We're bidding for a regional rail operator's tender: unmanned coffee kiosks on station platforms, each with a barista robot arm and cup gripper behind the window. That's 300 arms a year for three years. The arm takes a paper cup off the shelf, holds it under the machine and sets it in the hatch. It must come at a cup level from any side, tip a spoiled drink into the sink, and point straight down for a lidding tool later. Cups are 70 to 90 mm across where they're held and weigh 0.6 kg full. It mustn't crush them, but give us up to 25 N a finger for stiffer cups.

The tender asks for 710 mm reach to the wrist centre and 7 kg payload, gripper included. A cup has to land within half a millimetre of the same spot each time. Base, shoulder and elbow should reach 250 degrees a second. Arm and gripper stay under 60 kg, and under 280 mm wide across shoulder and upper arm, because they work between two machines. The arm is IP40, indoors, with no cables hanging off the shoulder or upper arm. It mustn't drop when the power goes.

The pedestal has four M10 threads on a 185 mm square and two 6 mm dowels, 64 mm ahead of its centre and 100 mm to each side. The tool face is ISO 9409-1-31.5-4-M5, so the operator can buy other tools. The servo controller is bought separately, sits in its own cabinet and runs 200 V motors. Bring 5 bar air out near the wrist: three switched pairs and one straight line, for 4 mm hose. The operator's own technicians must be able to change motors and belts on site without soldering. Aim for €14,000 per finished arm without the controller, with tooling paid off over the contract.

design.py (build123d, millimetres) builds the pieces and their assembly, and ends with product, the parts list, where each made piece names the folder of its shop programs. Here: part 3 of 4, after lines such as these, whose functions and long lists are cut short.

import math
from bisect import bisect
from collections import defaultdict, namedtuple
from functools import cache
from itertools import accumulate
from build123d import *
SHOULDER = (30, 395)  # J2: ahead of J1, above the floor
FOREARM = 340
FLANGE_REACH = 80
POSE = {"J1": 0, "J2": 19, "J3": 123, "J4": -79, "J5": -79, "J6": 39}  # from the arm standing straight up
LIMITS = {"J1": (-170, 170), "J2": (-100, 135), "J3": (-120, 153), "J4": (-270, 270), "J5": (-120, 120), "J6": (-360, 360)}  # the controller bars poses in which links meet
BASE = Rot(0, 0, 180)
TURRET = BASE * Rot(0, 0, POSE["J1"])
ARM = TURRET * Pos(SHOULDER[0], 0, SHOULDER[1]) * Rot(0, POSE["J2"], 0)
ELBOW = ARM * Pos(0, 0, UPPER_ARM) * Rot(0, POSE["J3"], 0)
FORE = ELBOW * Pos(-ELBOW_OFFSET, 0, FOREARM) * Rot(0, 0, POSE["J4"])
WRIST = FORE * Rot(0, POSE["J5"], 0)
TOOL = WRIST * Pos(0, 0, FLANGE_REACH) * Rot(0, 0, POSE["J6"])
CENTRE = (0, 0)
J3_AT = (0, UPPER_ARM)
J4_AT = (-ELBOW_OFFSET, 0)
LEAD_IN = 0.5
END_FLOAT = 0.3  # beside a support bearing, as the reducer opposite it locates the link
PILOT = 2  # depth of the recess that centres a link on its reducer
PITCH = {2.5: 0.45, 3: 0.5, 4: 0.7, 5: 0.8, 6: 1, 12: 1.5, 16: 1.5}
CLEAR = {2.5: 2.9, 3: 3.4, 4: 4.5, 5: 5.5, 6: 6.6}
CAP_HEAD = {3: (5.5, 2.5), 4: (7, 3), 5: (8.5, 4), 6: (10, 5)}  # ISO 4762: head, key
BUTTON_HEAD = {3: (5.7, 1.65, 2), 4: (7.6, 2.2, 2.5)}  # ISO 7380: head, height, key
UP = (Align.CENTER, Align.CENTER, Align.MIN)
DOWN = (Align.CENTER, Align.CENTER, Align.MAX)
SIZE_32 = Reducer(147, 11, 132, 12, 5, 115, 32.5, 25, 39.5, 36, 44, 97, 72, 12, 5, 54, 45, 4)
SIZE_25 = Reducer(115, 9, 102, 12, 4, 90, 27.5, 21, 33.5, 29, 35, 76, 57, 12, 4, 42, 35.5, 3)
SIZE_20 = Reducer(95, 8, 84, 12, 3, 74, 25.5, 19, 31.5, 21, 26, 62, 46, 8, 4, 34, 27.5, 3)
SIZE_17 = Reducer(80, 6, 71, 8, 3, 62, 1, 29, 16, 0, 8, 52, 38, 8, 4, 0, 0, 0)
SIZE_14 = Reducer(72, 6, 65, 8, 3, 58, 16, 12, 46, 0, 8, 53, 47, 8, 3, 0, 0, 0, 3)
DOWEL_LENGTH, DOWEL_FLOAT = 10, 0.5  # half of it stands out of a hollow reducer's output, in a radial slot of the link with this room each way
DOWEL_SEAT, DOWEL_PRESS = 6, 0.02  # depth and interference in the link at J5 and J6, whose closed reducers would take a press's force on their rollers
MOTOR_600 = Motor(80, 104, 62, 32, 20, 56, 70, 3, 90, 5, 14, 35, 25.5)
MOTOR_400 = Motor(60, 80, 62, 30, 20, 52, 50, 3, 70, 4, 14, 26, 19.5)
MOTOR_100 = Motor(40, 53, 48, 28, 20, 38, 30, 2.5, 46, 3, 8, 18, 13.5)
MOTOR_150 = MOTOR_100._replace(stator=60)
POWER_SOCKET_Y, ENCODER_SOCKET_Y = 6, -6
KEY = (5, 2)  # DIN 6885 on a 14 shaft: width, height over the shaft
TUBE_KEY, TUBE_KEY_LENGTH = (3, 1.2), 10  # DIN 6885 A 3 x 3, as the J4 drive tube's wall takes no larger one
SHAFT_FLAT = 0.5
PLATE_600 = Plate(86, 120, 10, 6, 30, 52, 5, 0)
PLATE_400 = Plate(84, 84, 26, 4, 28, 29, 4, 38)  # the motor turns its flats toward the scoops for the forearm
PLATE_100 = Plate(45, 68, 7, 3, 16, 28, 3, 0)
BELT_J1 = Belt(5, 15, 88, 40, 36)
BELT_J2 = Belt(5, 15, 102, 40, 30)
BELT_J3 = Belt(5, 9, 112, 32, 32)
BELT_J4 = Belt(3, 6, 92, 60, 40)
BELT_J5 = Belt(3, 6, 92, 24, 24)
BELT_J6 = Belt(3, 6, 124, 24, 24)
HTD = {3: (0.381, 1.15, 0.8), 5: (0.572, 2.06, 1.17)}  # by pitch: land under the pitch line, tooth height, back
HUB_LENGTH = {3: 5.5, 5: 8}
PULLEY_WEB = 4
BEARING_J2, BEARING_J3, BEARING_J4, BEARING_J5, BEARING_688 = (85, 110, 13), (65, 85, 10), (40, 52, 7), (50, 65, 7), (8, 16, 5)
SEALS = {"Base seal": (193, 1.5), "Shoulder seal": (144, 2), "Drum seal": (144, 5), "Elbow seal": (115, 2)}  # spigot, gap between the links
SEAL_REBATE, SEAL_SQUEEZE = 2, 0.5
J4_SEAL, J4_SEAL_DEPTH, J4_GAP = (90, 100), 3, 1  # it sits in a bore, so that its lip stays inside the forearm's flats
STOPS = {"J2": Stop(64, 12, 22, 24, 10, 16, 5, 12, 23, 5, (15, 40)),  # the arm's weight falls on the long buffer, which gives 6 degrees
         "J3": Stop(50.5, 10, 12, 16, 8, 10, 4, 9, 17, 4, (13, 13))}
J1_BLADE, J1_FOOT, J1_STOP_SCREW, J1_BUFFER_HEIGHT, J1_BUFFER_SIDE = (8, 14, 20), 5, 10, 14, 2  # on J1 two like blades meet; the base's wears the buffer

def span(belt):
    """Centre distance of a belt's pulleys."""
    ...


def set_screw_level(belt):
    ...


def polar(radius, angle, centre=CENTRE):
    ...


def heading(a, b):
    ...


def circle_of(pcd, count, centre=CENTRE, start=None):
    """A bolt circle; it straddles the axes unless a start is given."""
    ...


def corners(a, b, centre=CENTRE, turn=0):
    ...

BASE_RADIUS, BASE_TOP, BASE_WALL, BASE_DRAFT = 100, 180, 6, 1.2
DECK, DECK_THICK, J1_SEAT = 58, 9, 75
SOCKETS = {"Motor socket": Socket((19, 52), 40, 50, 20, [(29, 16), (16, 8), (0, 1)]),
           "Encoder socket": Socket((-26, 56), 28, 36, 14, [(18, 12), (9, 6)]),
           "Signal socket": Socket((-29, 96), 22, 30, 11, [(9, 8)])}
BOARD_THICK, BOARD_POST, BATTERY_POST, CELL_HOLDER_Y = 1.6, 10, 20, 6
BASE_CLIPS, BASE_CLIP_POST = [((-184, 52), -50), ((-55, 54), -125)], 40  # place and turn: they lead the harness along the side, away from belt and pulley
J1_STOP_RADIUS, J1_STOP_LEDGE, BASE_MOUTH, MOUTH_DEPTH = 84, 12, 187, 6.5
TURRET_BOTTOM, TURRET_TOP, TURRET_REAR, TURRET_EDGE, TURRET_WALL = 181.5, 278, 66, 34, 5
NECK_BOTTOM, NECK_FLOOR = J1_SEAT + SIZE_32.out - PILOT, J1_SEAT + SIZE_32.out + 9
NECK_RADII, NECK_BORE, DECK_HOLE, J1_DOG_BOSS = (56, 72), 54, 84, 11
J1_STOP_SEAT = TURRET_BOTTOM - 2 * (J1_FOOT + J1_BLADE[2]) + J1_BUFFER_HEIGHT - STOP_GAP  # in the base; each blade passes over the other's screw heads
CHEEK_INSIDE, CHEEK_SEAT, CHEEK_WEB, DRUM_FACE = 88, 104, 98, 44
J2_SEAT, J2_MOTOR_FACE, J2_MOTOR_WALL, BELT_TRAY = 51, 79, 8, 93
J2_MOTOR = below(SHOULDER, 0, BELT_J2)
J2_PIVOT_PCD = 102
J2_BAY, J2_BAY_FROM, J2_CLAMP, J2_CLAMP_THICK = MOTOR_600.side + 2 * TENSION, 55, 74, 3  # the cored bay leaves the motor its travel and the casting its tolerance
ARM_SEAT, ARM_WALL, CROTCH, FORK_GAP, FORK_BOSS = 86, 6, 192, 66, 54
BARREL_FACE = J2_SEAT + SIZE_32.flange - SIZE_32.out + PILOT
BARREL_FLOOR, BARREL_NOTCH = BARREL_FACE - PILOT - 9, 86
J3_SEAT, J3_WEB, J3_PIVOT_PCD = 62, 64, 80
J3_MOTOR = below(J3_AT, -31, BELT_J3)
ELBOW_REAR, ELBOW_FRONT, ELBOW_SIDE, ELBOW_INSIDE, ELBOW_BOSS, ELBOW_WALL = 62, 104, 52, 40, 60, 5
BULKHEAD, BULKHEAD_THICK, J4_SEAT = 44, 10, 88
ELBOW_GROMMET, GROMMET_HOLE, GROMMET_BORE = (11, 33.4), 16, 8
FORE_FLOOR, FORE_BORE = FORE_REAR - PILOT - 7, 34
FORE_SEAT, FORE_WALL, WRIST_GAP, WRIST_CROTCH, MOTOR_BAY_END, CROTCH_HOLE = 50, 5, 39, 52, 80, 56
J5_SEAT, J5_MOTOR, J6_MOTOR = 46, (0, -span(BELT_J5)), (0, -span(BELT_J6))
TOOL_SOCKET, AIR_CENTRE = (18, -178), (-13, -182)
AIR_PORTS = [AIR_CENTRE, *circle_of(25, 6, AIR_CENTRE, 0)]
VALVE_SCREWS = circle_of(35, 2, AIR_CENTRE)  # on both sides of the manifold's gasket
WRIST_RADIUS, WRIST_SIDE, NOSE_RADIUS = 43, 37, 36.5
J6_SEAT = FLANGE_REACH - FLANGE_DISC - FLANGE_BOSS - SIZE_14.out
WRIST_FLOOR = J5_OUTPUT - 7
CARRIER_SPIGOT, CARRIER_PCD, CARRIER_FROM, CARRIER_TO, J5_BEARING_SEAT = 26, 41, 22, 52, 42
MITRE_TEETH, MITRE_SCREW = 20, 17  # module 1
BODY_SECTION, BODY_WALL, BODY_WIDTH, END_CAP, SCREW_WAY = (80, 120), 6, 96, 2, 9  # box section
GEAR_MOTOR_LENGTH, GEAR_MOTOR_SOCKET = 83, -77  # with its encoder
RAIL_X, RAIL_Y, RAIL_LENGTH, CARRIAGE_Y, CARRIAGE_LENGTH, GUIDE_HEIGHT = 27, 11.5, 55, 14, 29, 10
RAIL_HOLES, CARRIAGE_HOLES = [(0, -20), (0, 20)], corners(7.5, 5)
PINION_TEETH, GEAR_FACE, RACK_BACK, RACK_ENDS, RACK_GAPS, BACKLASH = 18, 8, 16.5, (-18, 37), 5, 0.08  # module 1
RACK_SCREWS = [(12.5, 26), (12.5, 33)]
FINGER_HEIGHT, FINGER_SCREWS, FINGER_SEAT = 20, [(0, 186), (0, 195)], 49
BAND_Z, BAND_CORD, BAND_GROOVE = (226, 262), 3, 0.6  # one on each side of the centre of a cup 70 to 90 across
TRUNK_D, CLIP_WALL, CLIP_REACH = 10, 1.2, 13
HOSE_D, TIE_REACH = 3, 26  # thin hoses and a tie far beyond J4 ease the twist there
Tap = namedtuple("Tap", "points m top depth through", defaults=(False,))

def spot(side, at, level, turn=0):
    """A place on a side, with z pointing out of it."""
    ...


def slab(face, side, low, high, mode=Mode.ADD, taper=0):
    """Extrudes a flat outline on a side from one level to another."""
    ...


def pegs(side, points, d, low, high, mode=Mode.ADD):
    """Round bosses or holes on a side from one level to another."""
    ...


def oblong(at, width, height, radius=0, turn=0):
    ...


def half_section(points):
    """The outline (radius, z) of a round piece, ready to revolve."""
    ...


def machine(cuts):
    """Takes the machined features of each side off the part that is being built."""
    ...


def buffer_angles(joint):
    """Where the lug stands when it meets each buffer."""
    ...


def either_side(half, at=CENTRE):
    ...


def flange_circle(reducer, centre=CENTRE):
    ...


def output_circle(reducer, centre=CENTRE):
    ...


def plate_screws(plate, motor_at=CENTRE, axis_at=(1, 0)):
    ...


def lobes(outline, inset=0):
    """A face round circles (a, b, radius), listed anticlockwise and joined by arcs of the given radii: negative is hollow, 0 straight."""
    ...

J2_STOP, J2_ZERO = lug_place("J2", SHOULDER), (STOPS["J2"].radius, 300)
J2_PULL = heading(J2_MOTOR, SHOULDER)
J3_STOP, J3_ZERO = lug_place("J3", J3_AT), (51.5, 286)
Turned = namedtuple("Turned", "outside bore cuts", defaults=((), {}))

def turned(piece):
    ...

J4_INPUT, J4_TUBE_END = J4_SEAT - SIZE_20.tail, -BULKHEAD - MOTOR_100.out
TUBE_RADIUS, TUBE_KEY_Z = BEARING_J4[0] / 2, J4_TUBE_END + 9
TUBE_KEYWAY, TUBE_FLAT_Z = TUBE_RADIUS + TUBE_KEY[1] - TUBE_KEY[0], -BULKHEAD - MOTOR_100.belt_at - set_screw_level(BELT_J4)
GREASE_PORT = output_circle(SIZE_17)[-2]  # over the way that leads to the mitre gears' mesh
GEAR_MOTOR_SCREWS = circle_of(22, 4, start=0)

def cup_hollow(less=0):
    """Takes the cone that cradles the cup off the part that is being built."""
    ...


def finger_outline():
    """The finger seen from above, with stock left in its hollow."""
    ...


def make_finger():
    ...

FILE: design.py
def grip_band(z):
    """A silicone ring, stretched round the finger in its grooves."""
    top = (FINGER_HEIGHT + BAND_CORD) / 2 - BAND_GROOVE
    with BuildSketch() as strip:
        offset(finger_outline(), BAND_CORD / 2)
        add(oblong((35, z), 70, BAND_CORD), mode=Mode.INTERSECT)
    with BuildPart() as band:
        slab(strip.face(), "+X", -top, top)
        cup_hollow(BAND_CORD / 2)
        add(make_finger(), mode=Mode.SUBTRACT)
    return band.part


def make_root_band():
    return grip_band(BAND_Z[0])


def make_tip_band():
    return grip_band(BAND_Z[1])


PINION_BORE, PINION_FACE, PRESSURE_ANGLE = 6.04, 7, math.radians(20)
RACK_CUTS = {"+Z": [Tap(RACK_SCREWS, 3, GEAR_FACE, GEAR_FACE, True)]}


def pinion_hole():
    """A D that fits the gear motor's shaft."""
    with BuildSketch() as hole:
        Circle(PINION_BORE / 2)
        add(oblong((PINION_BORE - SHAFT_FLAT, 0), PINION_BORE, PINION_BORE), mode=Mode.SUBTRACT)
    return hole.face()


def make_pinion():
    pitch_r = PINION_TEETH / 2
    base_r = pitch_r * math.cos(PRESSURE_ANGLE)

    def half_angle(r):
        lean = math.acos(min(base_r / r, 1))
        return math.degrees((math.pi / 2 - BACKLASH) / (2 * pitch_r) + math.tan(PRESSURE_ANGLE) - PRESSURE_ANGLE - math.tan(lean) + lean)

    flank = [(r, half_angle(r)) for r in (pitch_r - 1.25, base_r, pitch_r, pitch_r + 0.5, pitch_r + 1)]
    tooth = [(r, -a) for r, a in flank] + flank[::-1]
    with BuildPart() as pinion:
        with BuildSketch():
            Polygon(*(polar(r, a + 360 * k / PINION_TEETH) for k in range(PINION_TEETH) for r, a in tooth), align=None)
            add(pinion_hole(), mode=Mode.SUBTRACT)
        extrude(amount=PINION_FACE)
        add(turned(Turned([(PINION_TEETH + 2.01, 0, PINION_FACE)])), mode=Mode.INTERSECT)  # chamfered tips
    return pinion.part


def rack_outline():
    tips = PINION_TEETH / 2 - 1
    return oblong(((tips + RACK_BACK) / 2, sum(RACK_ENDS) / 2), RACK_BACK - tips, RACK_ENDS[1] - RACK_ENDS[0])


def make_rack():
    pitch_x, half, slope = PINION_TEETH / 2, (math.pi / 2 + BACKLASH) / 2, math.tan(PRESSURE_ANGLE)
    with BuildPart() as rack:
        with BuildSketch():
            add(rack_outline())
            with Locations([(pitch_x, k * math.pi) for k in range(-RACK_GAPS, RACK_GAPS + 1)]):
                Polygon((-1, -half - slope), (1.25, 1.25 * slope - half), (1.25, half - 1.25 * slope), (-1, half + slope), align=None, mode=Mode.SUBTRACT)
        extrude(amount=GEAR_FACE)
        machine(RACK_CUTS)
    return rack.part


# ================================================================ bought units
def reducer_housing(size):
    """Circular spline, case and the outer race of the crossed roller bearing."""
    with BuildPart() as case:
        pegs("+Z", [CENTRE], size.body - 0.02, -size.depth, size.out - PILOT - 1)
        chamfer(case.edges().filter_by(GeomType.CIRCLE), LEAD_IN)
        pegs("+Z", [CENTRE], size.od, 0, size.flange)
        if size is SIZE_14:
            pegs("+Z", [CENTRE], 24, 21 - J6_SEAT, 0)  # neck round the input bearings
        pegs("+Z", flange_circle(size), size.m + 0.5, 0, size.flange, Mode.SUBTRACT)
        pegs("+Z", [CENTRE], size.out_d + 0.1, 2, size.out, Mode.SUBTRACT)
        pegs("+Z", [CENTRE], size.shaft + 0.1, -size.tail, size.out, Mode.SUBTRACT)
    return case.part


def reducer_output(size):
    """Flexspline and the inner race of the crossed roller bearing."""
    with BuildPart() as disc:
        pegs("+Z", [CENTRE], size.out_d - 0.02, 2.1, size.out)
        chamfer(disc.edges().filter_by(GeomType.CIRCLE), LEAD_IN)
        pegs("+Z", output_circle(size), size.out_m, size.out - 1.75 * size.out_m, size.out, Mode.SUBTRACT)
        pegs("+Z", [(size.out_pcd / 2, 0)], size.dowel, size.out - DOWEL_LENGTH / 2, size.out, Mode.SUBTRACT)
        pegs("+Z", [CENTRE], size.shaft + 0.9, 0, size.out if size.bore else 7, Mode.SUBTRACT)
    return disc.part


def reducer_input(size):
    """The wave generator's shaft: hollow with a bolt circle, or solid with a flat."""
    with BuildPart() as shaft:
        pegs("+Z", [CENTRE], size.shaft, -size.tail, size.out + 1 if size.bore else 6)
        if size.bore:
            pegs("+Z", [CENTRE], size.in_d, -size.tail, -size.depth - 0.1)
            pegs("+Z", circle_of(size.in_pcd, 6), size.in_m, -size.tail, 4.5 - size.tail, Mode.SUBTRACT)
            Hole(size.bore / 2)
        else:
            slab(oblong((size.shaft - SHAFT_FLAT, 0), size.shaft, size.shaft), "+Z", -size.tail, 14 - size.tail, Mode.SUBTRACT)
    return shaft.part


def motor_block(motor, low, high):
    with BuildSketch() as frame:
        Rectangle(motor.side, motor.side)
        Circle(motor.corner / 2, mode=Mode.INTERSECT)
    slab(frame.face(), "+Z", low, high)


def motor_stator(motor):
    """Flange on z = 0, shaft along +z."""
    with BuildPart() as case:
        motor_block(motor, -motor.stator, 0)
        pegs("+Z", [CENTRE], motor.pilot, 0, motor.pilot_h)
        chamfer(case.faces().sort_by(Axis.Z)[-1].edges(), LEAD_IN)
        pegs("+Z", circle_of(motor.pcd, 4), motor.m, -2.4 * motor.m, 0, Mode.SUBTRACT)
        pegs("+Z", [CENTRE], motor.side / 2 + 1, 6 - motor.stator, -10, Mode.SUBTRACT)
        Hole(motor.shaft / 2 + 0.03)
    return case.part


def motor_brake(motor):
    with BuildPart() as brake:
        motor_block(motor, -motor.stator - motor.brake, -motor.stator)
        chamfer(brake.faces().filter_by(Axis.Z).edges(), 0.8)
        pegs("+Z", [CENTRE], motor.shaft + 1, -motor.stator - motor.brake, 0, Mode.SUBTRACT)
    return brake.part


def socket_level(motor):
    return -motor.stator - motor.brake - motor.encoder / 2


def motor_encoder(motor):
    """The encoder's cap, with the sockets for power and brake (Micro-Fit 2x3) and for the bus (DF11 2x3)."""
    level = socket_level(motor)
    with BuildPart() as cap:
        pegs("+Z", [CENTRE], motor.cap - 1, level - motor.encoder / 2, level + motor.encoder / 2)
        fillet(cap.faces().sort_by(Axis.Z)[0].edges(), 2)
        slab(oblong((0, level), 24, motor.encoder - 4, 1), "+X", 0, motor.cap / 2)
        slab(oblong((POWER_SOCKET_Y, level), 7.2, 10.2), "+X", motor.cap / 2 - 6, motor.cap, Mode.SUBTRACT)
        slab(oblong((ENCODER_SOCKET_Y, level), 5.3, 8.3), "+X", motor.cap / 2 - 4.5, motor.cap, Mode.SUBTRACT)
    return cap.part


def motor_rotor(motor):
    with BuildPart() as rotor:
        pegs("+Z", [CENTRE], motor.shaft, 1 - motor.stator - motor.brake, motor.out)
        chamfer(rotor.edges().filter_by(GeomType.CIRCLE), LEAD_IN)
        pegs("+Z", [CENTRE], motor.side / 2, 6.1 - motor.stator, -10.1)  # magnets
        if motor.shaft > 10:
            slab(oblong((0, (motor.out + 4) / 2), KEY[0], motor.out - 6), "+X", 0, motor.shaft / 2 + KEY[1])
        else:
            slab(oblong((motor.shaft - SHAFT_FLAT, 0), motor.shaft, motor.shaft), "+Z", 4, motor.out, Mode.SUBTRACT)
    return rotor.part


def pitch_radius(belt, teeth):
    return teeth * belt.pitch / math.tau


def toothed_rim(belt, teeth, low, flanges):
    """Adds a pulley's teeth and flanges to the part that is being built. Driven pulleys have no outer flange, so that a slackened belt slides off."""
    land, height, _ = HTD[belt.pitch]
    radius, step = pitch_radius(belt, teeth) - land, 360 / teeth
    groove = [(radius, -0.36), (radius - height - 0.15, -0.2), (radius - height - 0.15, 0.2), (radius, 0.36)]
    slab(Face(Wire.make_polygon([polar(r, (k + share) * step) for k in range(teeth) for r, share in groove])), "+Z", low + 1, low + belt.width + 4 - flanges)
    for level in (low, low + belt.width + 2)[:flanges]:
        pegs("+Z", [CENTRE], round(2 * radius + 4), level, level + 1)


def hub_diameter(bore):
    return {8: 18, 14: 30, 40: 52}[bore]


def set_screw_sides(bore):
    """One screw bears on the key or the flat; a second one keeps the short hub on the J4 drive tube from rocking."""
    return ("+X", "+Y") if bore == BEARING_J4[0] else ("+X",)


def shaft_pulley(belt, teeth, bore, flanges=2):
    """A pulley with a hub below its teeth; z = 0 is the middle of the belt."""
    rim = (belt.width + 3) / 2
    length = HUB_LENGTH[belt.pitch]
    with BuildPart() as pulley:
        toothed_rim(belt, teeth, -rim, flanges)
        pegs("+Z", [CENTRE], hub_diameter(bore), -rim - length, -rim)
        Hole(bore / 2)
        if key := {MOTOR_600.shaft: KEY, BEARING_J4[0]: TUBE_KEY}.get(bore):
            slab(oblong(CENTRE, key[0], 60), "+X", 0, bore / 2 + key[1] + 0.3, Mode.SUBTRACT)
        for side in set_screw_sides(bore):
            pegs(side, [(0, set_screw_level(belt))], 3, 0, hub_diameter(bore), Mode.SUBTRACT)
    return pulley.part


def ring_pulley(belt, reducer):
    """A pulley bored to sit on a hollow reducer's input; z = 0 is the input's end face."""
    with BuildPart() as pulley:
        toothed_rim(belt, belt.driven, reducer.depth + 1 - reducer.tail, flanges=1)
        pegs("+Z", [CENTRE], reducer.in_d + 0.03, -10, 0, Mode.SUBTRACT)
        pegs("+Z", [CENTRE], reducer.in_d, PULLEY_WEB, 20, Mode.SUBTRACT)
        pegs("+Z", circle_of(reducer.in_pcd, 6), CLEAR[reducer.in_m], 0, PULLEY_WEB, Mode.SUBTRACT)
        Hole(reducer.bore / 2)
    return pulley.part


def timing_belt(belt):
    """The driven pulley turns about the origin and the motor's on +x; a tooth lies on -x."""
    land, height, back = HTD[belt.pitch]
    r1, r2, apart = pitch_radius(belt, belt.driven), pitch_radius(belt, belt.driver), span(belt)
    lean = math.asin((r1 - r2) / apart)
    wrap, run = r1 * (math.pi / 2 + lean), apart * math.cos(lean)

    def along(s, depth):
        if s < wrap:
            return polar(r1 - depth, 180 - math.degrees(s / r1))
        if s < wrap + run:
            return polar(s - wrap, -math.degrees(lean), polar(r1 - depth, 90 - math.degrees(lean)))
        return polar(r2 - depth, 90 - math.degrees(lean + (s - wrap - run) / r2), (apart, 0))

    tooth = [(-0.32, land - 0.02), (-0.16, land + height), (0.16, land + height), (0.32, land - 0.02)]
    upper = [along((k + share) * belt.pitch, depth) for k in range(belt.teeth) for share, depth in tooth if 0 < k + share < belt.teeth / 2]
    with BuildPart() as loop:
        extrude(lobes(([(0, 0, r1 + back), (apart, 0, r2 + back)], [0, 0])), belt.width / 2, both=True)
        extrude(Face(Wire.make_polygon(upper + [(x, -y) for x, y in upper[::-1]])), belt.width, both=True, mode=Mode.SUBTRACT)
    return loop.part


def bearing_ring(size, outer):
    bore, outside, width = size
    race = bore + 0.32 * (outside - bore)
    seal = outside + bore - race
    with BuildPart() as ring:
        Cylinder((outside if outer else race) / 2, width, align=UP)
        Hole((race + 0.1 if outer else bore) / 2)
        chamfer(ring.edges().filter_by(GeomType.CIRCLE).group_by(SortBy.RADIUS)[-1 if outer else 0], 0.3)
        if outer:  # the seals lie below the rings' faces
            for level in (0, width - 0.3):
                pegs("+Z", [CENTRE], seal, level, level + 0.3, Mode.SUBTRACT)
        if size is not BEARING_688:  # a support bearing's row of balls keeps its sliding ring in place
            play, mode = (0.03, Mode.SUBTRACT) if outer else (0, Mode.ADD)
            radius, low, high = (seal - 1 + 3 * play) / 2, width / 4 - play, 3 * width / 4 + play
            revolve(half_section([(race / 2, low), (radius, low), (radius, high), (race / 2, high)]), Axis.Z, mode=mode)
    return ring.part

def face_seal(spigot, gap):
    """A V-ring, drawn as stretched by 3% on a spigot of one link; its lip runs, greased, on a machined track of the next."""
    root, lip = gap / 2 - 0.5, gap + SEAL_SQUEEZE
    with BuildPart() as seal:
        revolve(half_section([(spigot / 2 + r, z) for r, z in ((-0.05, -SEAL_REBATE), (2, -SEAL_REBATE), (2, root), (1, root), (2, lip), (1.3, lip), (-0.05, root))]), Axis.Z)
    return seal.part


def make_forearm_seal():
    """Pressed into the elbow's bore; its lip runs on the forearm's machined end."""
    (inner, outer), lip = (d / 2 for d in J4_SEAL), J4_GAP + SEAL_SQUEEZE
    with BuildPart() as seal:
        revolve(half_section([(inner, -J4_SEAL_DEPTH), (outer + 0.05, -J4_SEAL_DEPTH), (outer + 0.05, 0), (outer - 1.2, 0), (outer - 1.2, -1.2),
                              (inner + 1.1, -1.2), (inner + 2.6, lip), (inner + 1.8, lip), (inner, -1.2)]), Axis.Z)
    return seal.part


def make_mitre_gear():
    """The cone's apex lies at the origin and the hub toward +z."""
    pitch_r, step = MITRE_TEETH / 2, 360 / MITRE_TEETH
    tooth = [(8.35, -0.26), (10, -0.23), (11.45, -0.085), (11.45, 0.085), (10, 0.23), (8.35, 0.26)]
    stars = [Wire.make_polygon([(*polar(r * z / pitch_r, (k + share) * step), z) for k in range(MITRE_TEETH) for r, share in tooth]) for z in (6, 12)]
    with BuildPart() as gear:
        add(Solid.make_loft(stars, ruled=True))
        revolve(half_section([(0, 7.8), (6.2, 7.8), (7.7, 6.3), (11, 9), (8.5, 11.5), (0, 11.5)]), Axis.Z, mode=Mode.INTERSECT)
        pegs("+Z", [CENTRE], 16, 11, 20)
        pegs("+Z", [CENTRE], 10.4, 20, 20.8)
        Hole(4)
        pegs("+X", [(0, MITRE_SCREW)], 3, 0, 9, Mode.SUBTRACT)
    return gear.part


def make_gear_shim():
    with BuildPart() as shim:
        pegs("+Z", [CENTRE], 10.4, 20.8, CARRIER_FROM)
        pegs("+Z", [CENTRE], 8.1, 20.8, CARRIER_FROM, Mode.SUBTRACT)
    return shim.part


def hexagon(across, low, high, mode=Mode.ADD):
    slab(Face(Wire.make_polygon(circle_of(across / math.cos(math.pi / 6), 6))), "+Z", low, high, mode)


@cache
def cap_screw(m, length):
    head, key = CAP_HEAD[m]
    with BuildPart() as screw:
        revolve(half_section([(0, -length), (0.38 * m, -length), (m / 2, 0.12 * m - length), (m / 2, 0), (head / 2, 0), (head / 2, 0.9 * m), (0.45 * head, m), (0, m)]), Axis.Z)
        hexagon(key, 0.45 * m, m, Mode.SUBTRACT)
    return screw.part


@cache
def button_screw(m, length):
    head, height, key = BUTTON_HEAD[m]
    with BuildPart() as screw:
        revolve(half_section([(0, -length), (0.38 * m, -length), (m / 2, 0.12 * m - length), (m / 2, 0), (head / 2, 0), (head / 2, height), (0, height)]), Axis.Z)
        fillet(screw.faces().sort_by(Axis.Z)[-1].edges(), 0.85 * height)
        hexagon(key, 0.4 * height, height, Mode.SUBTRACT)
    return screw.part


def make_set_screw():
    with BuildPart() as screw:
        Cylinder(1.5, 4, align=DOWN)
        chamfer(screw.faces().sort_by(Axis.Z)[0].edges(), 0.35)
        hexagon(1.5, -1.5, 0, Mode.SUBTRACT)
    return screw.part


def make_tube_key():
    with BuildPart() as key:
        with BuildSketch():
            SlotOverall(TUBE_KEY_LENGTH, TUBE_KEY[0])
        extrude(amount=TUBE_KEY[0])
        chamfer(key.faces().sort_by(Axis.Z)[0].edges() + key.faces().sort_by(Axis.Z)[-1].edges(), 0.2)
    return key.part


def dowel_pin(d, length):
    with BuildPart() as pin:
        Cylinder(d / 2, length, align=UP)
        chamfer(pin.edges().filter_by(GeomType.CIRCLE), d / 10)
    return pin.part


def board_post(length):
    with BuildPart() as post:
        hexagon(5.5, 0, length)
        Hole(1.5)
    return post.part


def make_clip_post():
    with BuildPart() as post:
        hexagon(7, 0, BASE_CLIP_POST)
        Cylinder(2, 6, align=DOWN)
        pegs("+Z", [CENTRE], 4, BASE_CLIP_POST - 10, BASE_CLIP_POST, Mode.SUBTRACT)
    return post.part


def make_harness_clip():
    """A P-clip with its screw at the origin and the harness along y."""
    outer = TRUNK_D / 2 + CLIP_WALL
    with BuildPart() as clip:
        pegs("+Y", [(CLIP_REACH, outer)], 2 * outer, -5, 5)
        slab(oblong((CLIP_REACH / 2 - 1, 0), CLIP_REACH - 2, 10), "+Z", 0, 2 * CLIP_WALL)
        Cylinder(5, 2 * CLIP_WALL, align=UP)
        pegs("+Y", [(CLIP_REACH, outer)], TRUNK_D, -5, 5, Mode.SUBTRACT)
        Hole(2.2)
    return clip.part


def make_harness_grommet():
    with BuildPart() as bush:
        Cylinder(GROMMET_HOLE / 2 + 0.5, BULKHEAD_THICK, align=DOWN)
        Hole(GROMMET_BORE / 2)
        chamfer(bush.edges().filter_by(GeomType.CIRCLE), 1)
    return bush.part


def blanking_plug(d, depth, rim=0):
    """A dished rubber plug for a cored hole; its bead springs out behind the wall."""
    with BuildPart() as plug:
        skirt = [(0.6, 0), (0.6, -depth), (1.3, -depth), (-0.3, -depth - 1.2), (-3, -depth - 1.2), (-3, -2)]
        revolve(half_section([(0, -2), (0, 0), *((d / 2 + r, z) for r, z in skirt)]), Axis.Z)
        if rim:
            Cylinder(d / 2 + rim, 1.5, align=UP)
    return plug.part


def socket_pins(size, at=CENTRE):
    return [xy for ring in size.rings for xy in circle_of(*ring, at)]


def flange_socket(size):
    """A round multipole socket whose square flange lies behind the panel."""
    _, shell, flange, screw, _ = size
    with BuildPart() as socket:
        slab(oblong(CENTRE, flange, flange, 4), "+Z", -4, 0)
        pegs("+Z", [CENTRE], shell, -6, 20)
        pegs("+Z", [CENTRE], shell - 4, 6, 20, Mode.SUBTRACT)
        slab(oblong((0, shell / 2 - 2), 3, 3), "+Z", 6, 19)  # key
        pegs("+Z", socket_pins(size), 1.5, 6, 15)
        pegs("+Z", corners(screw, screw), 3, -4, 0, Mode.SUBTRACT)
    return socket.part


def make_air_inlet():
    """A bulkhead elbow from 4 mm tube to the arm's hose; the inner mouth faces -y."""
    with BuildPart() as inlet:
        pegs("+Z", [CENTRE], 10, -18, 16)
        hexagon(13, -3, 0)
        pegs("-Y", [(0, -12)], 9, 0, 14)
        pegs("+Z", [CENTRE], 4, -14, 16, Mode.SUBTRACT)
        pegs("-Y", [(0, -12)], 2.5, 0, 14, Mode.SUBTRACT)
        pegs("-Y", [(0, -12)], HOSE_D, 3, 14, Mode.SUBTRACT)
    return inlet.part


def make_inlet_nut():
    with BuildPart() as nut:
        hexagon(13, 0, 3)
        Hole(5)
    return nut.part


def make_m4_nut():
    with BuildPart() as nut:
        hexagon(7, 0, 3.2)
        Hole(2)
    return nut.part


def make_air_fitting():
    with BuildPart() as fitting:
        revolve(half_section([(1.25, -4), (2.5, -4), (2.5, 0), (4.9, 0), (4.9, 14.5), (3, 14.5), (3, 15.5), (4.5, 15.5), (4.5, 16.7), (2, 16.7), (2, 1.7), (1.25, 1.7)]), Axis.Z)
        hexagon(10, 0, 4)
        pegs("+Z", [CENTRE], 2.5, -4, 5, Mode.SUBTRACT)
    return fitting.part


VALVE_DEPTH, VALVE_INLETS, VALVE_SOCKET = 18, [(-7, -186), (-19, -186)], (-13, -196)


def make_valve_block():
    """Three micro valves on a manifold whose gasket face lies under the seven ports."""
    with BuildPart() as block:
        slab(oblong((AIR_CENTRE[0], -179), 34, 48, 8), "+Z", -8, 0)
        slab(oblong((AIR_CENTRE[0], -191), 28, 18, 2), "+Z", -VALVE_DEPTH, -8)
        for across in (-11, 0, 11):
            slab(oblong((AIR_CENTRE[0] + across, -169), 10, 24, 1), "+Z", -VALVE_DEPTH - 2, -8)
        pegs("+Z", AIR_PORTS, 5.6, -2, 0, Mode.SUBTRACT)
        pegs("+Z", VALVE_SCREWS, 3, -7, 0, Mode.SUBTRACT)
        pegs("+Z", VALVE_INLETS, HOSE_D, -VALVE_DEPTH, -8, Mode.SUBTRACT)
        slab(oblong(VALVE_SOCKET, 10, 4.7), "+Z", -VALVE_DEPTH, 4.5 - VALVE_DEPTH, Mode.SUBTRACT)
    return block.part


Circular = namedtuple("Circular", "thread shank hexagon behind head bend arm boot")
M12_PAIR, M8_PAIR = Circular(12, 16, 19, 15, 18, 24, 30, 8), Circular(8, 12, 14, 12, 10, 16, 22, 8)  # IEC 61076-2-101 and -104
TOOL_CABLE_D = 3.5


def round_socket(size):
    with BuildPart() as socket:
        pegs("+Z", [CENTRE], size.shank, -size.behind, 0)
        hexagon(size.hexagon, 0, 4)
        pegs("+Z", [CENTRE], size.thread, -5, 4, Mode.SUBTRACT)
    return socket.part


def angled_plug(size):
    """The cable leaves along +y."""
    with BuildPart() as plug:
        pegs("+Z", [CENTRE], size.thread, -3.5, 4)
        pegs("+Z", [CENTRE], size.head + 2, 4, 0.6 * size.bend)  # coupling ring
        pegs("+Z", [CENTRE], size.head, 4, size.bend + size.head / 2)
        fillet(plug.faces().sort_by(Axis.Z)[-1].edges(), size.head / 3)
        pegs("+Y", [(0, size.bend)], 0.72 * size.head, 0, size.arm)
        pegs("+Y", [(0, size.bend)], size.head - 1, size.arm / 2, size.arm - 3)  # clamp nut
        with Locations(spot("+Y", (0, size.bend), size.arm)):  # bend relief
            Cone(size.head / 4 + 0.5, TOOL_CABLE_D / 2 + 0.6, size.boot, align=UP)
    return plug.part


def make_gear_motor():
    """Gearhead, motor and the encoder's cap, whose socket (JST PH 6) faces +y."""
    with BuildPart() as motor:
        revolve(half_section([(0, -GEAR_MOTOR_LENGTH), (13.85, -GEAR_MOTOR_LENGTH), (13.85, -33), (14, -33), (14, 0), (7.98, 0), (7.98, 2), (3.03, 2), (3.03, -8), (0, -8)]), Axis.Z)
        pegs("+Z", GEAR_MOTOR_SCREWS, 3, -5, 0, Mode.SUBTRACT)
        slab(oblong((0, GEAR_MOTOR_SOCKET), 16, 6.6), "+Y", 0, 15)
        slab(oblong((0, GEAR_MOTOR_SOCKET), 14.1, 4.7), "+Y", 10.5, 15, Mode.SUBTRACT)
    return motor.part


def make_end_plug():
    """A ribbed plug that closes the box section; its ribs are drawn squeezed"""
    inside = [size - 2 * BODY_WALL for size in BODY_SECTION]
    with BuildPart() as plug:
        slab(oblong(CENTRE, *BODY_SECTION), "+Z", 0, END_CAP)
        slab(oblong(CENTRE, *(size + 0.04 for size in inside)), "+Z", -8, 0)
        chamfer(plug.faces().sort_by(Axis.Z)[0].edges(), LEAD_IN)
        slab(oblong(CENTRE, *(size - 4 for size in inside), 1), "+Z", -8, 0, Mode.SUBTRACT)
    return plug.part


def make_screw_way_plug():
    """A soft plug that lies flush in the gripper's front; it is drawn squeezed"""
    with BuildPart() as plug:
        pegs("+Z", [CENTRE], SCREW_WAY + 0.04, -BODY_WALL, 0)
        chamfer(plug.faces().sort_by(Axis.Z)[0].edges(), LEAD_IN)
    return plug.part


def make_gear_motor_shaft():
    with BuildPart() as shaft:
        pegs("+Z", [CENTRE], 6, -7.9, 16)
        chamfer(shaft.faces().sort_by(Axis.Z)[-1].edges(), 0.3)
        slab(oblong((6 - SHAFT_FLAT, 0), 6, 6), "+Z", 4, 16, Mode.SUBTRACT)
    return shaft.part


def make_guide_rail():
    with BuildPart() as rail:
        Box(9, RAIL_LENGTH, 6.5, align=UP)
        pegs("+Y", [(4.5, 4.5), (-4.5, 4.5)], 1.6, -RAIL_LENGTH, RAIL_LENGTH, Mode.SUBTRACT)  # ball tracks
        with Locations([(*at, 6.5) for at in (CENTRE, *RAIL_HOLES)]):
            CounterBoreHole(1.75, 3, 3.5)
    return rail.part


def make_guide_carriage():
    with BuildPart() as carriage:
        slab(oblong(CENTRE, 20, CARRIAGE_LENGTH), "+Z", 2, GUIDE_HEIGHT)
        Box(9.1, CARRIAGE_LENGTH, 6.6, align=UP, mode=Mode.SUBTRACT)
        pegs("+Y", [(4.5, 4.5), (-4.5, 4.5)], 1.5, -10, 10)  # rows of balls
        pegs("+Z", CARRIAGE_HOLES, 3, GUIDE_HEIGHT - 3.5, GUIDE_HEIGHT, Mode.SUBTRACT)
    return carriage.part


# ================================================================ list of pieces
WHITE = "#f4f1ec paint"
CAST, RESIN, ALLOY, STEEL, STAINLESS, BRASS = "aluminium A356", "PC-ABS V0", "aluminium 6061-T6", "mild steel S235", "stainless steel 303", "brass C360"
TEMPERED, URETHANE = "alloy steel 42CrMo4", "TPU"
MADE = {
    (CAST, WHITE): ["Base", "Turret", "Upper arm", "Elbow housing", "Forearm", "Wrist housing"],
    (RESIN, WHITE): ["Left shoulder cover", "Right shoulder cover", "Motor hood", "Left arm cover", "Right arm cover", "Elbow cap", "Forearm cover"],
    ("PA12", "white plastic"): ["J1 guide sleeve", "J4 guide sleeve", "Coil guard"],
    (URETHANE, "black rubber"): ["J1 buffer", "J2 buffer", "J2 long buffer", "J3 buffer"],
    (TEMPERED, "zinc steel"): ["J1 stop", "J2 stop", "J3 stop"],
    (RESIN, "#3a3634 plastic"): ["Gripper shroud"],
    (ALLOY, WHITE): ["Port plate"],
    (ALLOY, "aluminium"): ["Shoulder pivot", "Elbow pivot", "J4 drive tube", "Bevel carrier", "Gripper adapter", "Gripper hub", "Gripper body"],
    (ALLOY, "grey anodised aluminium"): ["Finger"],
    (ALLOY, "black anodised aluminium"): ["Jaw"],
    (STEEL, "zinc steel"): ["J1 motor plate", "J3 motor plate", "Wrist motor plate", "Bottom plate", "Connector plate", "Battery hatch", "J2 clamp plate", "Clip bracket"],
    (STAINLESS, "stainless steel"): ["Tool flange", "Cross shaft", "Pinion"],
    (BRASS, "brass"): ["Rack"],
    ("foam", "black rubber"): ["Connector gasket"],
    ("FR4", "green plastic"): ["Battery board", "Gripper board"],
}
pieces = {name: {"folder": name.lower().replace(" ", "_"), "material": material, "finish": finish} for (material, finish), names in MADE.items() for name in names}


def threads(side, points, m, top, depth, male=False, pitch=None):
    return [{"male": male, "d": m, "pitch": pitch or PITCH[m], "from": list(spot(side, at, top).position), "to": list(spot(side, at, top - depth).position)} for at in points]


def buy(name, sold_as, material, finish, grams, tapped=None, **more):
    pieces[name] = {"bought": sold_as, "material": material, "finish": finish, "grams": grams, **({"threads": tapped} if tapped else {}), **more}


REDUCERS = {  # size, ratio, name, grams of housing, output and input
    "J1": (SIZE_32, 80, "sealed hollow-shaft unit size 32, 80 to 1, 118 N m, bore 36", (3060, 900, 400)),
    "J2": (SIZE_32, 80, "high-torque sealed hollow-shaft unit size 32, 80 to 1, 153 N m, bore 36", (3060, 900, 400)),
    "J3": (SIZE_25, 80, "sealed hollow-shaft unit size 25, 80 to 1, 63 N m, bore 29", (1428, 420, 200)),
    "J4": (SIZE_20, 50, "sealed hollow-shaft unit size 20, 50 to 1, 25 N m, bore 21", (938, 276, 120)),
    "J5": (SIZE_17, 80, "flat unit 17 with crossed roller bearing and input shaft, 80 to 1, 22 N m", (340, 250, 9)),
    "J6": (SIZE_14, 50, "high-torque flat unit 14 with crossed roller bearing and input shaft, 50 to 1, 7 N m", (330, 130, 20)),
}
for axis, (size, _, kind, grams) in REDUCERS.items():
    sold_as = f"strain wave reducer, {kind}"
    buy(f"{axis} reducer housing", sold_as, "alloy steel", "grey steel", grams[0])
    buy(f"{axis} reducer output", sold_as, "bearing steel", "bright steel", grams[1], threads("+Z", output_circle(size), size.out_m, size.out, 1.75 * size.out_m))
    buy(f"{axis} wave generator", sold_as, "alloy steel", "bright steel", grams[2], size.bore and threads("-Z", circle_of(size.in_pcd, 6), size.in_m, size.tail, 4.5))

MOTORS = {MOTOR_600: ("600 W", 1.91, (1450, 480, 680, 110)), MOTOR_400: ("400 W", 1.27, (850, 280, 400, 90)),
          MOTOR_150: ("150 W", 0.48, (380, 105, 190, 50)), MOTOR_100: ("100 W", 0.32, (300, 80, 190, 50))}
for motor, (watts, torque, grams) in MOTORS.items():
    sold_as = (f"AC servomotor {watts}, 200 V, {torque} N m, 6500 rpm, flange {motor.side}, with 24 V spring brake and addressable 17 bit multi-turn bus encoder, "
               f"ordered with tapped flange and shaft {motor.shaft} x {motor.out}")
    buy(f"{watts} motor stator", sold_as, "aluminium and steel", "dark grey paint", grams[0], threads("+Z", circle_of(motor.pcd, 4), motor.m, 0, 2.4 * motor.m))
    buy(f"{watts} motor rotor", sold_as, "steel", "bright steel", grams[1])
    buy(f"{watts} motor brake", sold_as, "steel", "blackened steel", grams[2])
    buy(f"{watts} motor encoder", sold_as, "PBT", "black plastic", grams[3])

BELTS = {"J1": BELT_J1, "J2": BELT_J2, "J3": BELT_J3, "J4": BELT_J4, "J5": BELT_J5, "J6": BELT_J6}
for axis, belt in BELTS.items():
    length = belt.pitch * belt.teeth
    buy(f"{axis} belt", f"timing belt round-tooth {belt.pitch} mm, {belt.width} wide, endless, {length} long, {belt.teeth} teeth", "rubber", "black rubber",
        round(length * belt.width * belt.pitch / 1400), flexible=True)

for belt, teeth, bore, grams in ((BELT_J1, 36, 14, 120), (BELT_J2, 30, 14, 85), (BELT_J3, 32, 14, 68), (BELT_J4, 40, 8, 28), (BELT_J4, 60, 40, 40), (BELT_J5, 24, 8, 11)):
    buy(f"Pulley {teeth}", f"timing pulley HTD {belt.pitch}M, {teeth} teeth, {belt.width} mm belt, bore {bore}", "aluminium 6061", "aluminium", grams,
        [thread for side in set_screw_sides(bore) for thread in threads(side, [(0, set_screw_level(belt))], 3, hub_diameter(bore) / 2, min(6, (hub_diameter(bore) - bore) / 2))])
pieces["Pulley 60"]["bought"] += f", keyway {TUBE_KEY[0]}, two set screws at 90 degrees"
pieces["Open pulley 24"] = {**pieces["Pulley 24"], "bought": pieces["Pulley 24"]["bought"] + ", one flange"}
for belt, size, grams in ((BELT_J1, SIZE_32, 45), (BELT_J3, SIZE_25, 25)):
    buy(f"Ring pulley {belt.driven}", f"timing pulley HTD 5M, {belt.driven} teeth, {belt.width} mm belt, stepped bore {size.in_d}, six holes", "aluminium 6061", "aluminium", grams)

BEARINGS = {"6817": (BEARING_J2, 270), "6813": (BEARING_J3, 130), "6808": (BEARING_J4, 33), "6810": (BEARING_J5, 52)}
for number, (size, grams) in BEARINGS.items():
    for ring, share in (("outer", 0.65), ("inner", 0.35)):
        buy(f"Bearing {number} {ring} ring", "sealed ball bearing {}, {} x {} x {}".format(number, *size), "bearing steel", "ground steel", round(grams * share))
for ring in ("outer", "inner"):
    pieces[f"Bearing 688 {ring} ring"] = {"bought": "BEARING 688"}
pieces.update({"Set screw": {"bought": "ISO4026 M3x4"}, "Earth nut": {"bought": "ISO4032 M4"}, "Clip nut": {"bought": "ISO4032 M4"}})
pieces.update({f"Dowel pin {size}": {"bought": f"ISO2338 {size}"} for size in ("3x10", "5x10", "5x40")})

for name, (d, gap) in SEALS.items():
    buy(name, f"axial lip seal, slim V-ring, free bore {round(0.97 * d)}, for a {d} spigot, {gap + SEAL_REBATE} high as fitted", "rubber NBR", "black rubber", round(d * (gap + 3) / 180, 1))
buy("Forearm seal", "axial lip seal {} x {}, pressed into a bore".format(*J4_SEAL), "rubber NBR", "black rubber", 4.8)
buy("Mitre gear", "spiral bevel gear, mitre, module 1, 20 teeth, hardened, bore 8, one of a matched pair", "hardened steel", "blackened steel", 18,
    threads("+X", [(0, MITRE_SCREW)], 3, 8, 4))
buy("Tube key", "parallel key DIN6885 A 3 x 3 x 10, steel C45", "steel C45", "bright steel", 0.66)
buy("Gear shim", "shim ring 8 x 10.4 x 1.2", "spring steel", "steel", 0.3)
for name, length in (("Board post", BOARD_POST), ("Battery post", BATTERY_POST)):
    buy(name, f"hexagon standoff M3 x {length}, female-female, 5.5 across flats, brass", "brass", "brass", 0.16 * length, threads("+Z", [CENTRE], 3, length, length))
buy("Clip post", "male-female hexagon standoff M4 x 40 + 6, 7 across flats, brass", "brass", "brass", 14,
    threads("+Z", [CENTRE], 4, BASE_CLIP_POST, 10) + threads("+Z", [CENTRE], 4, 0, 6, True))
buy("Harness clip", f"padded loop clamp for a {TRUNK_D} mm harness, M4", "PA6", "black plastic", 1)
buy("Harness grommet", f"split cable bush {GROMMET_BORE} for a {GROMMET_HOLE} hole, 10 long", "rubber NBR", "black rubber", 2.5)
buy("Deck plug", f"blanking plug {DECK_HOLE}", "rubber NBR", "white rubber", 17)
buy("Fork plug", f"blanking plug {CROTCH_HOLE}", "rubber NBR", "black rubber", 8)
for (name, size), rating, grams in zip(SOCKETS.items(), ("500 V 10 A", "60 V 3 A", "60 V 3 A"), (90, 42, 25)):
    buy(name, f"flange socket, shell {size.shell}, {len(socket_pins(size))} solder pins, {rating}", "zinc and PBT", "nickel", grams, threads("+Z", corners(size.screw, size.screw), 3, 0, 4))
buy("Air inlet", "push-in bulkhead elbow M10 x 1, 4 mm to 3 mm tube, 10 bar", "brass", "nickel", 14, threads("+Z", [CENTRE], 10, 16, 16, True, 1))
buy("Inlet nut", "panel nut M10 x 1", "brass", "nickel", 2, threads("+Z", [CENTRE], 10, 3, 3, pitch=1))
buy("Air fitting", "one-touch straight air fitting, M5 to 4 mm hose, 10 bar", "brass", "nickel", 6, threads("+Z", [CENTRE], 5, 0, 4, True))
buy("Valve block", "manifold with three 5/2 micro solenoid valves 24 V 0.5 W and one through line, 7 bar", "aluminium and PBT", "grey plastic", 70, threads("+Z", VALVE_SCREWS, 3, 0, 7))
for name, size, poles, grams in (("Tool", M12_PAIR, 8, 24), ("Gripper", M8_PAIR, 4, 7)):
    buy(f"{name} socket", f"M{size.thread} A-coded panel socket, {poles} poles, M{size.shank} x 1.5 shank, 30 V 2 A", "brass", "nickel", grams,
        threads("+Z", [CENTRE], size.shank, 0, 10, True) + threads("+Z", [CENTRE], size.thread, 4, 9, pitch=1))
    buy(f"{name} plug", f"M{size.thread} A-coded right-angle field plug, {poles} poles, 30 V 2 A, with clamp and bend relief for 3 to 5 mm cable", "PA6 and brass", "black plastic", grams, threads("+Z", [CENTRE], size.thread, 4, 7.5, True, 1))
GEAR_MOTOR = "DC motor 24 V 0.35 A with planetary gearhead and two-channel 5 V Hall encoder, 28 across, 60 rpm, 0.6 N m, 6 shaft with a flat"
GUIDE = f"profile rail and carriage miniature 9, standard, {RAIL_LENGTH} long, 1.86 kN"
buy("End plug", "ribbed plug for rectangular tube 120 x 80, wall 6", "LDPE", "black plastic", 23)
buy("Screw way plug", f"headless push-in plug for a {SCREW_WAY} mm hole, {BODY_WALL} long", "LDPE", "black plastic", 0.35)
buy("Gear motor", GEAR_MOTOR, "steel and zinc", "steel", 183, threads("+Z", GEAR_MOTOR_SCREWS, 3, 0, 5))
buy("Gear motor shaft", GEAR_MOTOR, "steel C45", "steel", 5.3)
buy("Guide rail", GUIDE, "bearing steel", "ground steel", 21)
buy("Guide carriage", GUIDE, "bearing steel", "ground steel", 16, threads("+Z", CARRIAGE_HOLES, 3, GUIDE_HEIGHT, 3.5))

# ================================================================ places of the copies, in the order of assembly
# Set screws, stops and all screws of the drives are fitted with medium threadlocker. The mitre gears and the harness are greased.
places, bodies = defaultdict(list), defaultdict(list)
joins, joints, couples, drives, order = [], [], [], [], []
FLIP = Rot(180, 0, 0)


def point(frame, x=0, y=0, z=0):
    return list((frame * Pos(x, y, z)).position)


def way(frame, x=0, y=0, z=0):
    return list((frame * Pos(x, y, z)).position - frame.position)


def copy(piece, body, at):
    places[piece].append(at)
    bodies[body].append(last(piece))
    return last(piece)


def last(piece):
    return f"{piece}-{len(places[piece])}"


def step(names, at=None, travel=0):
    """The copies come along the z of a place: from above, or with a negative travel from below."""
    return [{"put": names, **({"from": way(at, z=math.copysign(1, travel)), "travel": abs(travel)} if travel else {})}]


def fit(piece, body, at, travel=0):
    return step([copy(piece, body, at)], at, travel)


def fit_all(piece, body, at, points, travel):
    return step([copy(piece, body, at * Pos(*xy)) for xy in points], at, travel)


def screws(m, length, body, at, points=(CENTRE,), travel=40, button=False):
    piece = f"{'Button' if button else 'Cap'} screw M{m}x{length}"
    pieces[piece] = {"bought": f"{'ISO7380' if button else 'ISO4762'} M{m}x{length}", "finish": "zinc steel"}
    return fit_all(piece, body, at, points, travel)


def bench(name, steps, at, travel):
    """A group that is built aside and then fitted."""
    return [{"group": name, "steps": steps}, *step([f"@{name}"], at, travel)]


def lift(at, z):
    return at * Pos(0, 0, z)


def on(frame, side, level, points):
    """A place on a side of a link, and that side's points as they lie in the place."""
    at = spot(side, CENTRE, level)
    return frame * at, [tuple((at.inverse() * spot(side, xy, level)).position)[:2] for xy in points]


def hinge(name, parent, child, at):
    limits = {"range": [end - POSE[name] for end in LIMITS[name]]} if name in LIMITS else {}
    joints.append({"name": name, "type": "hinge", "on": parent, "moves": child, "at": point(at), "axis": way(at, z=1), **limits})


def bearing(number, outer_body, inner_body, at, travel):
    return step([copy(f"Bearing {number} outer ring", outer_body, at), copy(f"Bearing {number} inner ring", inner_body, at)], at, travel)


def reducer(axis, parent, child, housing_at, output_at, input_at):
    """A reducer between two links, with the joint and the wave generator's hinge. A hollow one carries the dowel that clocks the driven link."""
    names = [copy(f"{axis} reducer housing", parent, housing_at), copy(f"{axis} reducer output", child, output_at), copy(f"{axis} wave generator", f"{axis} input", input_at)]
    hinge(axis, parent, child, housing_at)
    hinge(f"{axis} input", parent, f"{axis} input", housing_at)
    couples.append({"follows": f"{axis} input", "drive": axis, "ratio": -REDUCERS[axis][1], "between": [names[2], names[1]], "unit": True})
    size = REDUCERS[axis][0]
    return step(names) + (dowel(size, child, f"{axis} reducer output", output_at, DOWEL_LENGTH / 2, 20) if size.bore else [])


def dowel(size, link, seat, output_at, proud, travel):
    """The pin between a reducer's output and its link, pressed into one of them."""
    return pressed(f"Dowel pin {size.dowel}x{DOWEL_LENGTH}", link, seat, output_at * Pos(size.out_pcd / 2, 0, size.out + proud - DOWEL_LENGTH), travel)


def hollow_reducer(axis, parent, child, housing_at, output_at, belt_at):
    """A hollow reducer with the ring pulley on its input."""
    size, belt = REDUCERS[axis][0], BELTS[axis]
    face = lift(belt_at, size.tail - size.depth - 1 - (belt.width + 3) / 2)
    return (reducer(axis, parent, child, housing_at, output_at, lift(face, -size.tail) * FLIP)
            + fit(f"Ring pulley {belt.driven}", f"{axis} input", face, 30)
            + screws(size.in_m, 8, f"{axis} input", lift(face, PULLEY_WEB), circle_of(size.in_pcd, 6)))


def set_screw(body, at, tip):
    return fit("Set screw", body, at * spot("+X", CENTRE, tip + 4), 25)


def pulley(belt, body, at, shaft, kind="Pulley"):
    return fit(f"{kind} {belt.driver}", body, at, 40) + set_screw(body, lift(at, set_screw_level(belt)), shaft / 2 + (KEY[1] if shaft > 10 else -SHAFT_FLAT))


def driver_place(belt_at, belt):
    """The motor's pulley, turned so that it meshes."""
    return belt_at * Pos(span(belt), 0, 0) * Rot(0, 0, belt.teeth % 2 * 180 / belt.driver)


RATINGS = {"J1": (118, 304, 356), "J2": (137, 333, 303), "J3": (63, 137, 379), "J4": (16.8, 50, 475), "J5": (17.9, 43, 475), "J6": (7, 23, 760)}  # N m, N m, deg/s
motor_places = {}


def servo(axis, motor, link, belt_at, case_at, follows=None):
    """The four parts of a motor; case_at has x toward its sockets."""
    watts = MOTORS[motor][0]
    rotor_at = lift(driver_place(belt_at, BELTS[axis]), -motor.belt_at)
    names = [copy(f"{watts} motor {part}", link, case_at) for part in ("stator", "brake", "encoder")] + [copy(f"{watts} motor rotor", f"{axis} rotor", rotor_at)]
    hinge(f"{axis} rotor", link, f"{axis} rotor", rotor_at)
    drives.append({"joint": axis, "by": [names[0], names[3]], **dict(zip(("rated", "peak", "speed"), RATINGS[axis])), "brake": True, **({"with": follows} if follows else {})})
    motor_places[axis] = (motor, case_at, names[2])
    return names


def belt_drive(axis, link, belt_at, driven, driven_hinge):
    name = copy(f"{axis} belt", link, belt_at)
    couples.append({"follows": f"{axis} rotor", "drive": driven_hinge, "between": [last(f"Pulley {BELTS[axis].driver}"), driven], "belt": name})
    return step([name], belt_at, 40)


def plated_motor(axis, motor, link, belt_at, turn, driven, driven_hinge=None, follows=None):
    """A motor with its plate and pulley, screwed to the link through slots, and its belt."""
    plate, piece, length = {MOTOR_600: (PLATE_600, "J1 motor plate", 16), MOTOR_400: (PLATE_400, "J3 motor plate", 12)}.get(motor, (PLATE_100, "Wrist motor plate", 8))
    face = belt_at * Pos(span(BELTS[axis]), 0, -motor.belt_at)
    unit = (step(servo(axis, motor, link, belt_at, face * Rot(0, 0, turn + plate.twist), follows)) + fit(piece, link, face, 45)
            + screws(motor.m, length, link, lift(face, plate.thick), circle_of(motor.pcd, 4, start=45 + plate.twist))
            + pulley(BELTS[axis], f"{axis} rotor", driver_place(belt_at, BELTS[axis]), motor.shaft))
    return (bench(f"{axis} motor", unit, face, 2.5 * motor.side) + screws(plate.m, length, link, lift(face, plate.thick), plate_screws(plate), motor.side)
            + belt_drive(axis, link, belt_at, driven, driven_hinge or f"{axis} input"))


def pressed(piece, link, seat, at, travel=60):
    steps = fit(piece, link, at, travel)
    joins.append([last(piece), last(seat), "press"])
    return steps


def buffers(joint, names, link, casting, frame, top):
    """One in each end of a stop's groove, its flat face toward the lug."""
    stop, (low, high) = STOPS[joint], buffer_angles(joint)
    return (pressed(names[0], link, casting, frame * spot("+Y", CENTRE, top - stop.depth, low), 30)
            + pressed(names[1], link, casting, frame * spot("+Y", CENTRE, top, high) * FLIP, -30))


def lug(joint, link, at, length):
    """A stop's lug, put through the cheek from outside; at lies under its flange."""
    stop = STOPS[joint]
    return fit(f"{joint} stop", link, at * FLIP, -60) + screws(stop.m, length, link, lift(at, stop.flange), either_side(stop.screw))


def j1_stop(link, at):
    return fit("J1 stop", link, at, 50) + screws(6, 16, link, lift(at, J1_FOOT), either_side(J1_STOP_SCREW), 60)


def hollow_pivot(piece, link, at, pcd):
    """The trunnion opposite a reducer, screwed to the cheek; at lies under its flange."""
    return fit(piece, link, at * FLIP, -60) + screws(4, 12, link, lift(at, 4), circle_of(pcd, 6, start=0), button=True)


# Base and J1
j1, j1_belt = BASE * Pos(0, 0, J1_SEAT), BASE * spot("-Z", CENTRE, MOTOR_600.belt_at - DECK, 180)
order += fit("Base", "base", BASE)
order += bench("J1 reducer", hollow_reducer("J1", "base", "turret", j1, TURRET * Pos(0, 0, J1_SEAT), j1_belt), j1, 180)
order += screws(5, 20, "base", lift(j1, SIZE_32.flange), flange_circle(SIZE_32), 130)
base_stop = BASE * Pos(0, -J1_STOP_RADIUS, J1_STOP_SEAT)
order += j1_stop("base", base_stop) + pressed("J1 buffer", "base", "J1 stop", lift(base_stop, J1_FOOT + J1_BLADE[2] - J1_BUFFER_HEIGHT), 30)
order += pressed("Base seal", "base", "Base", lift(BASE, BASE_TOP))
order += plated_motor("J1", MOTOR_600, "base", j1_belt, 0, last("Ring pulley 40"))
order += fit_all("Clip post", "base", *on(BASE, "-Z", -DECK, [at for at, _ in BASE_CLIPS]), 70)
order += bench("turret", fit("Turret", "turret", TURRET) + j1_stop("turret", TURRET * spot("-Z", (0, J1_STOP_RADIUS), -TURRET_BOTTOM)), TURRET, 120)
order += screws(5, 16, "turret", lift(TURRET, NECK_FLOOR), output_circle(SIZE_32), 400)
order += fit("J1 guide sleeve", "turret", lift(TURRET, NECK_FLOOR), 470)
joins.append(["J1 guide sleeve-1", "Turret-1", "glue"])
order += fit("Deck plug", "turret", lift(TURRET, TURRET_TOP), 20)
joins.append(["Deck plug-1", "Turret-1", "press"])  # and caught between its rim and bead

# Upper arm and J2
j2, j2_out = (frame * spot("+Y", at, -J2_SEAT - SIZE_32.flange) for frame, at in ((TURRET, SHOULDER), (ARM, CENTRE)))
j2_belt, j2_motor = TURRET * spot("-Y", SHOULDER, J2_MOTOR_FACE + MOTOR_600.belt_at, J2_PULL + 180), TURRET * spot("-Y", J2_MOTOR, J2_MOTOR_FACE, 180)
order += [{"group": "J2 motor", "steps": step(servo("J2", MOTOR_600, "turret", j2_belt, j2_motor)) + pulley(BELT_J2, "J2 rotor", driver_place(j2_belt, BELT_J2), MOTOR_600.shaft)},
          {"put": ["@J2 motor"], "path": [way(TURRET, y=MOTOR_600.out + 3), way(TURRET, x=-160)]}]
order += fit("J2 clamp plate", "turret", lift(j2_motor, J2_MOTOR_WALL), 40) + screws(5, 20, "turret", lift(j2_motor, J2_MOTOR_WALL + J2_CLAMP_THICK), circle_of(MOTOR_600.pcd, 4))
order += bench("upper arm", fit("Upper arm", "upper arm", ARM) + bearing("6817", "upper arm", "turret", ARM * spot("+Y", CENTRE, ARM_SEAT - BEARING_J2[2]), 30)
               + buffers("J2", ("J2 buffer", "J2 long buffer"), "upper arm", "Upper arm", ARM, ARM_SEAT)
               + pressed("Shoulder seal", "upper arm", "Upper arm", ARM * spot("+Y", CENTRE, ARM_SEAT))
               + pressed("Drum seal", "upper arm", "Upper arm", ARM * spot("-Y", CENTRE, BARREL_FACE)), ARM, 200)
joins.append(["Bearing 6817 outer ring-1", "Upper arm-1", "press"])
order += bench("J2 reducer", hollow_reducer("J2", "turret", "upper arm", j2, j2_out, j2_belt), j2, -100)
order += screws(5, 18, "turret", j2 * FLIP, flange_circle(SIZE_32), 80)
order += screws(5, 16, "upper arm", ARM * spot("+Y", CENTRE, -BARREL_FLOOR), output_circle(SIZE_32), 170)
order += hollow_pivot("Shoulder pivot", "turret", TURRET * spot("+Y", SHOULDER, CHEEK_WEB), J2_PIVOT_PCD)
order += lug("J2", "turret", TURRET * spot("+Y", J2_STOP, CHEEK_SEAT), 18)
order += belt_drive("J2", "turret", j2_belt, last("Ring pulley 40"), "J2 input")

# Elbow and J3
j3, j3_out = (frame * spot("+Y", at, -J3_SEAT - SIZE_25.flange) for frame, at in ((ARM, J3_AT), (ELBOW, CENTRE)))
j3_belt = ARM * spot("-Y", J3_AT, ARM_SEAT + MOTOR_400.belt_at, heading(J3_AT, J3_MOTOR))
order += bench("elbow", fit("Elbow housing", "elbow", ELBOW) + bearing("6813", "elbow", "upper arm", ELBOW * spot("+Y", CENTRE, ELBOW_SIDE - BEARING_J3[2]), 30)
               + buffers("J3", ("J3 buffer", "J3 buffer"), "elbow", "Elbow housing", ELBOW, ELBOW_SIDE)
               + pressed("Elbow seal", "elbow", "Elbow housing", ELBOW * spot("+Y", CENTRE, ELBOW_SIDE))
               + pressed("Elbow seal", "elbow", "Elbow housing", ELBOW * spot("-Y", CENTRE, ELBOW_SIDE)), ELBOW, 220)
joins.append(["Bearing 6813 outer ring-1", "Elbow housing-1", "press"])
order += bench("J3 reducer", hollow_reducer("J3", "upper arm", "elbow", j3, j3_out, j3_belt), j3, -80)
order += screws(4, 16, "upper arm", j3 * FLIP, flange_circle(SIZE_25), 60)
order += screws(4, 16, "elbow", ELBOW * spot("+Y", CENTRE, -ELBOW_INSIDE), output_circle(SIZE_25), 160)
order += hollow_pivot("Elbow pivot", "upper arm", ARM * spot("+Y", J3_AT, J3_WEB), J3_PIVOT_PCD)
order += lug("J3", "upper arm", ARM * spot("+Y", J3_STOP, J3_WEB), 12)
order += plated_motor("J3", MOTOR_400, "upper arm", j3_belt, 0, "Ring pulley 32-1")

# Forearm and J4
j4_axis = ELBOW * Pos(*J4_AT)
j4, j4_belt = lift(j4_axis, J4_SEAT), ELBOW * spot("-Z", J4_AT, BULKHEAD + MOTOR_100.belt_at)
j4_hub = lift(j4_belt, set_screw_level(BELT_J4))
order += bench("J4 reducer", reducer("J4", "elbow", "forearm", j4, lift(FORE, J4_SEAT - FOREARM), j4), j4, 70)
order += screws(3, 14, "elbow", lift(j4, SIZE_20.flange), flange_circle(SIZE_20))
order += bench("J4 tube", fit("J4 drive tube", "J4 input", j4_axis) + bearing("6808", "elbow", "J4 input", lift(j4_axis, -BULKHEAD), -40)
               + fit("Tube key", "J4 input", j4_axis * spot("+X", (0, TUBE_KEY_Z), TUBE_KEYWAY, 90), 10) + fit("Pulley 60", "J4 input", j4_belt, 40)
               + set_screw("J4 input", j4_hub, TUBE_RADIUS + TUBE_KEY[1]) + set_screw("J4 input", j4_hub * Rot(0, 0, 90), TUBE_RADIUS - SHAFT_FLAT), j4, -150)
joins.append(["Bearing 6808 inner ring-1", "J4 drive tube-1", "press"])
order += screws(3, 8, "J4 input", lift(j4_axis, J4_INPUT - PULLEY_WEB) * FLIP, circle_of(SIZE_20.in_pcd, 6), 140)
order += plated_motor("J4", MOTOR_150, "elbow", j4_belt, -90, "Pulley 60-1")

order += pressed("Forearm seal", "elbow", "Elbow housing", lift(j4_axis, ELBOW_FRONT)) + fit("Forearm", "forearm", FORE, 40)
order += screws(4, 12, "forearm", lift(FORE, -FORE_FLOOR), output_circle(SIZE_20), 300)
order += fit("J4 guide sleeve", "forearm", lift(FORE, -FORE_FLOOR), 460)
joins.append(["J4 guide sleeve-1", "Forearm-1", "glue"])
order += fit("Fork plug", "forearm", lift(FORE, 5 - MOTOR_BAY_END), 140)
joins.append(["Fork plug-1", "Forearm-1", "snap"])

# Wrist, J5 and J6
j5, j5_out = (frame * spot("+Y", CENTRE, -J5_SEAT - SIZE_17.flange) for frame in (FORE, WRIST))
j5_belt, j6_belt = (FORE * spot(side, CENTRE, FORE_SEAT + MOTOR_100.belt_at, -90) for side in ("-Y", "+Y"))
order += bench("wrist", fit("Wrist housing", "wrist", WRIST) + dowel(SIZE_17, "wrist", "Wrist housing", j5_out, DOWEL_SEAT, -30), FORE, 120)
order += bench("J5 reducer", reducer("J5", "forearm", "wrist", j5, j5_out, FORE * spot("+Y", CENTRE, -J5_SEAT - SIZE_17.flange, -90)) + pulley(BELT_J5, "J5 input", j5_belt, 8, "Open pulley"), j5, -60)
order += screws(3, 12, "forearm", j5 * FLIP, flange_circle(SIZE_17))
order += screws(4, 12, "wrist", WRIST * spot("+Y", CENTRE, -WRIST_FLOOR), output_circle(SIZE_17), 100)
carrier, cross = WRIST * spot("+Y", CENTRE, 0), FORE * spot("+Y", CENTRE, 0, -90)
j6, j6_out, j6_mesh = lift(WRIST, J6_SEAT), lift(TOOL, J6_SEAT - FLANGE_REACH), Rot(0, 0, POSE["J5"] - 90 - 180 / MITRE_TEETH)
order += bench("bevel drive", fit("Bevel carrier", "wrist", carrier) + bearing("6810", "forearm", "wrist", lift(carrier, J5_BEARING_SEAT + END_FLOAT), -40)
               + bearing("688", "wrist", "J6 cross shaft", lift(carrier, CARRIER_FROM), -20) + bearing("688", "wrist", "J6 cross shaft", lift(carrier, CARRIER_TO - BEARING_688[2]), 20)
               + fit("Cross shaft", "J6 cross shaft", cross, 60) + fit("Gear shim", "J6 cross shaft", cross, -30) + fit("Mitre gear", "J6 cross shaft", cross, -30)
               + set_screw("J6 cross shaft", lift(cross, MITRE_SCREW), 4 - SHAFT_FLAT) + pulley(BELT_J6, "J6 cross shaft", j6_belt, 8, "Open pulley"), carrier, 70)
joins.append(["Bearing 6810 inner ring-1", "Bevel carrier-1", "press"])
joins += [[f"Bearing 688 {ring} ring-{k}", seat, how] for k in (1, 2) for ring, seat, how in (("outer", "Bevel carrier-1", "press"), ("inner", "Cross shaft-1", "glue"))]
order += screws(3, 25, "wrist", lift(carrier, CARRIER_TO), circle_of(CARRIER_PCD, 4))
order += screws(4, 6, "wrist", lift(carrier, CARRIER_TO), [GREASE_PORT])
order += bench("J6 reducer", reducer("J6", "wrist", "gripper", j6, j6_out, j6 * j6_mesh) + fit("Mitre gear", "J6 input", WRIST * j6_mesh, -30)
               + set_screw("J6 input", lift(WRIST * j6_mesh, MITRE_SCREW), 4 - SHAFT_FLAT), j6, 80)
hinge("J6 cross shaft", "wrist", "J6 cross shaft", lift(carrier, WRIST_SIDE))
couples.append({"follows": "J6 cross shaft", "drive": "J6 input", "ratio": -1, "between": ["Mitre gear-1", "Mitre gear-2"]})
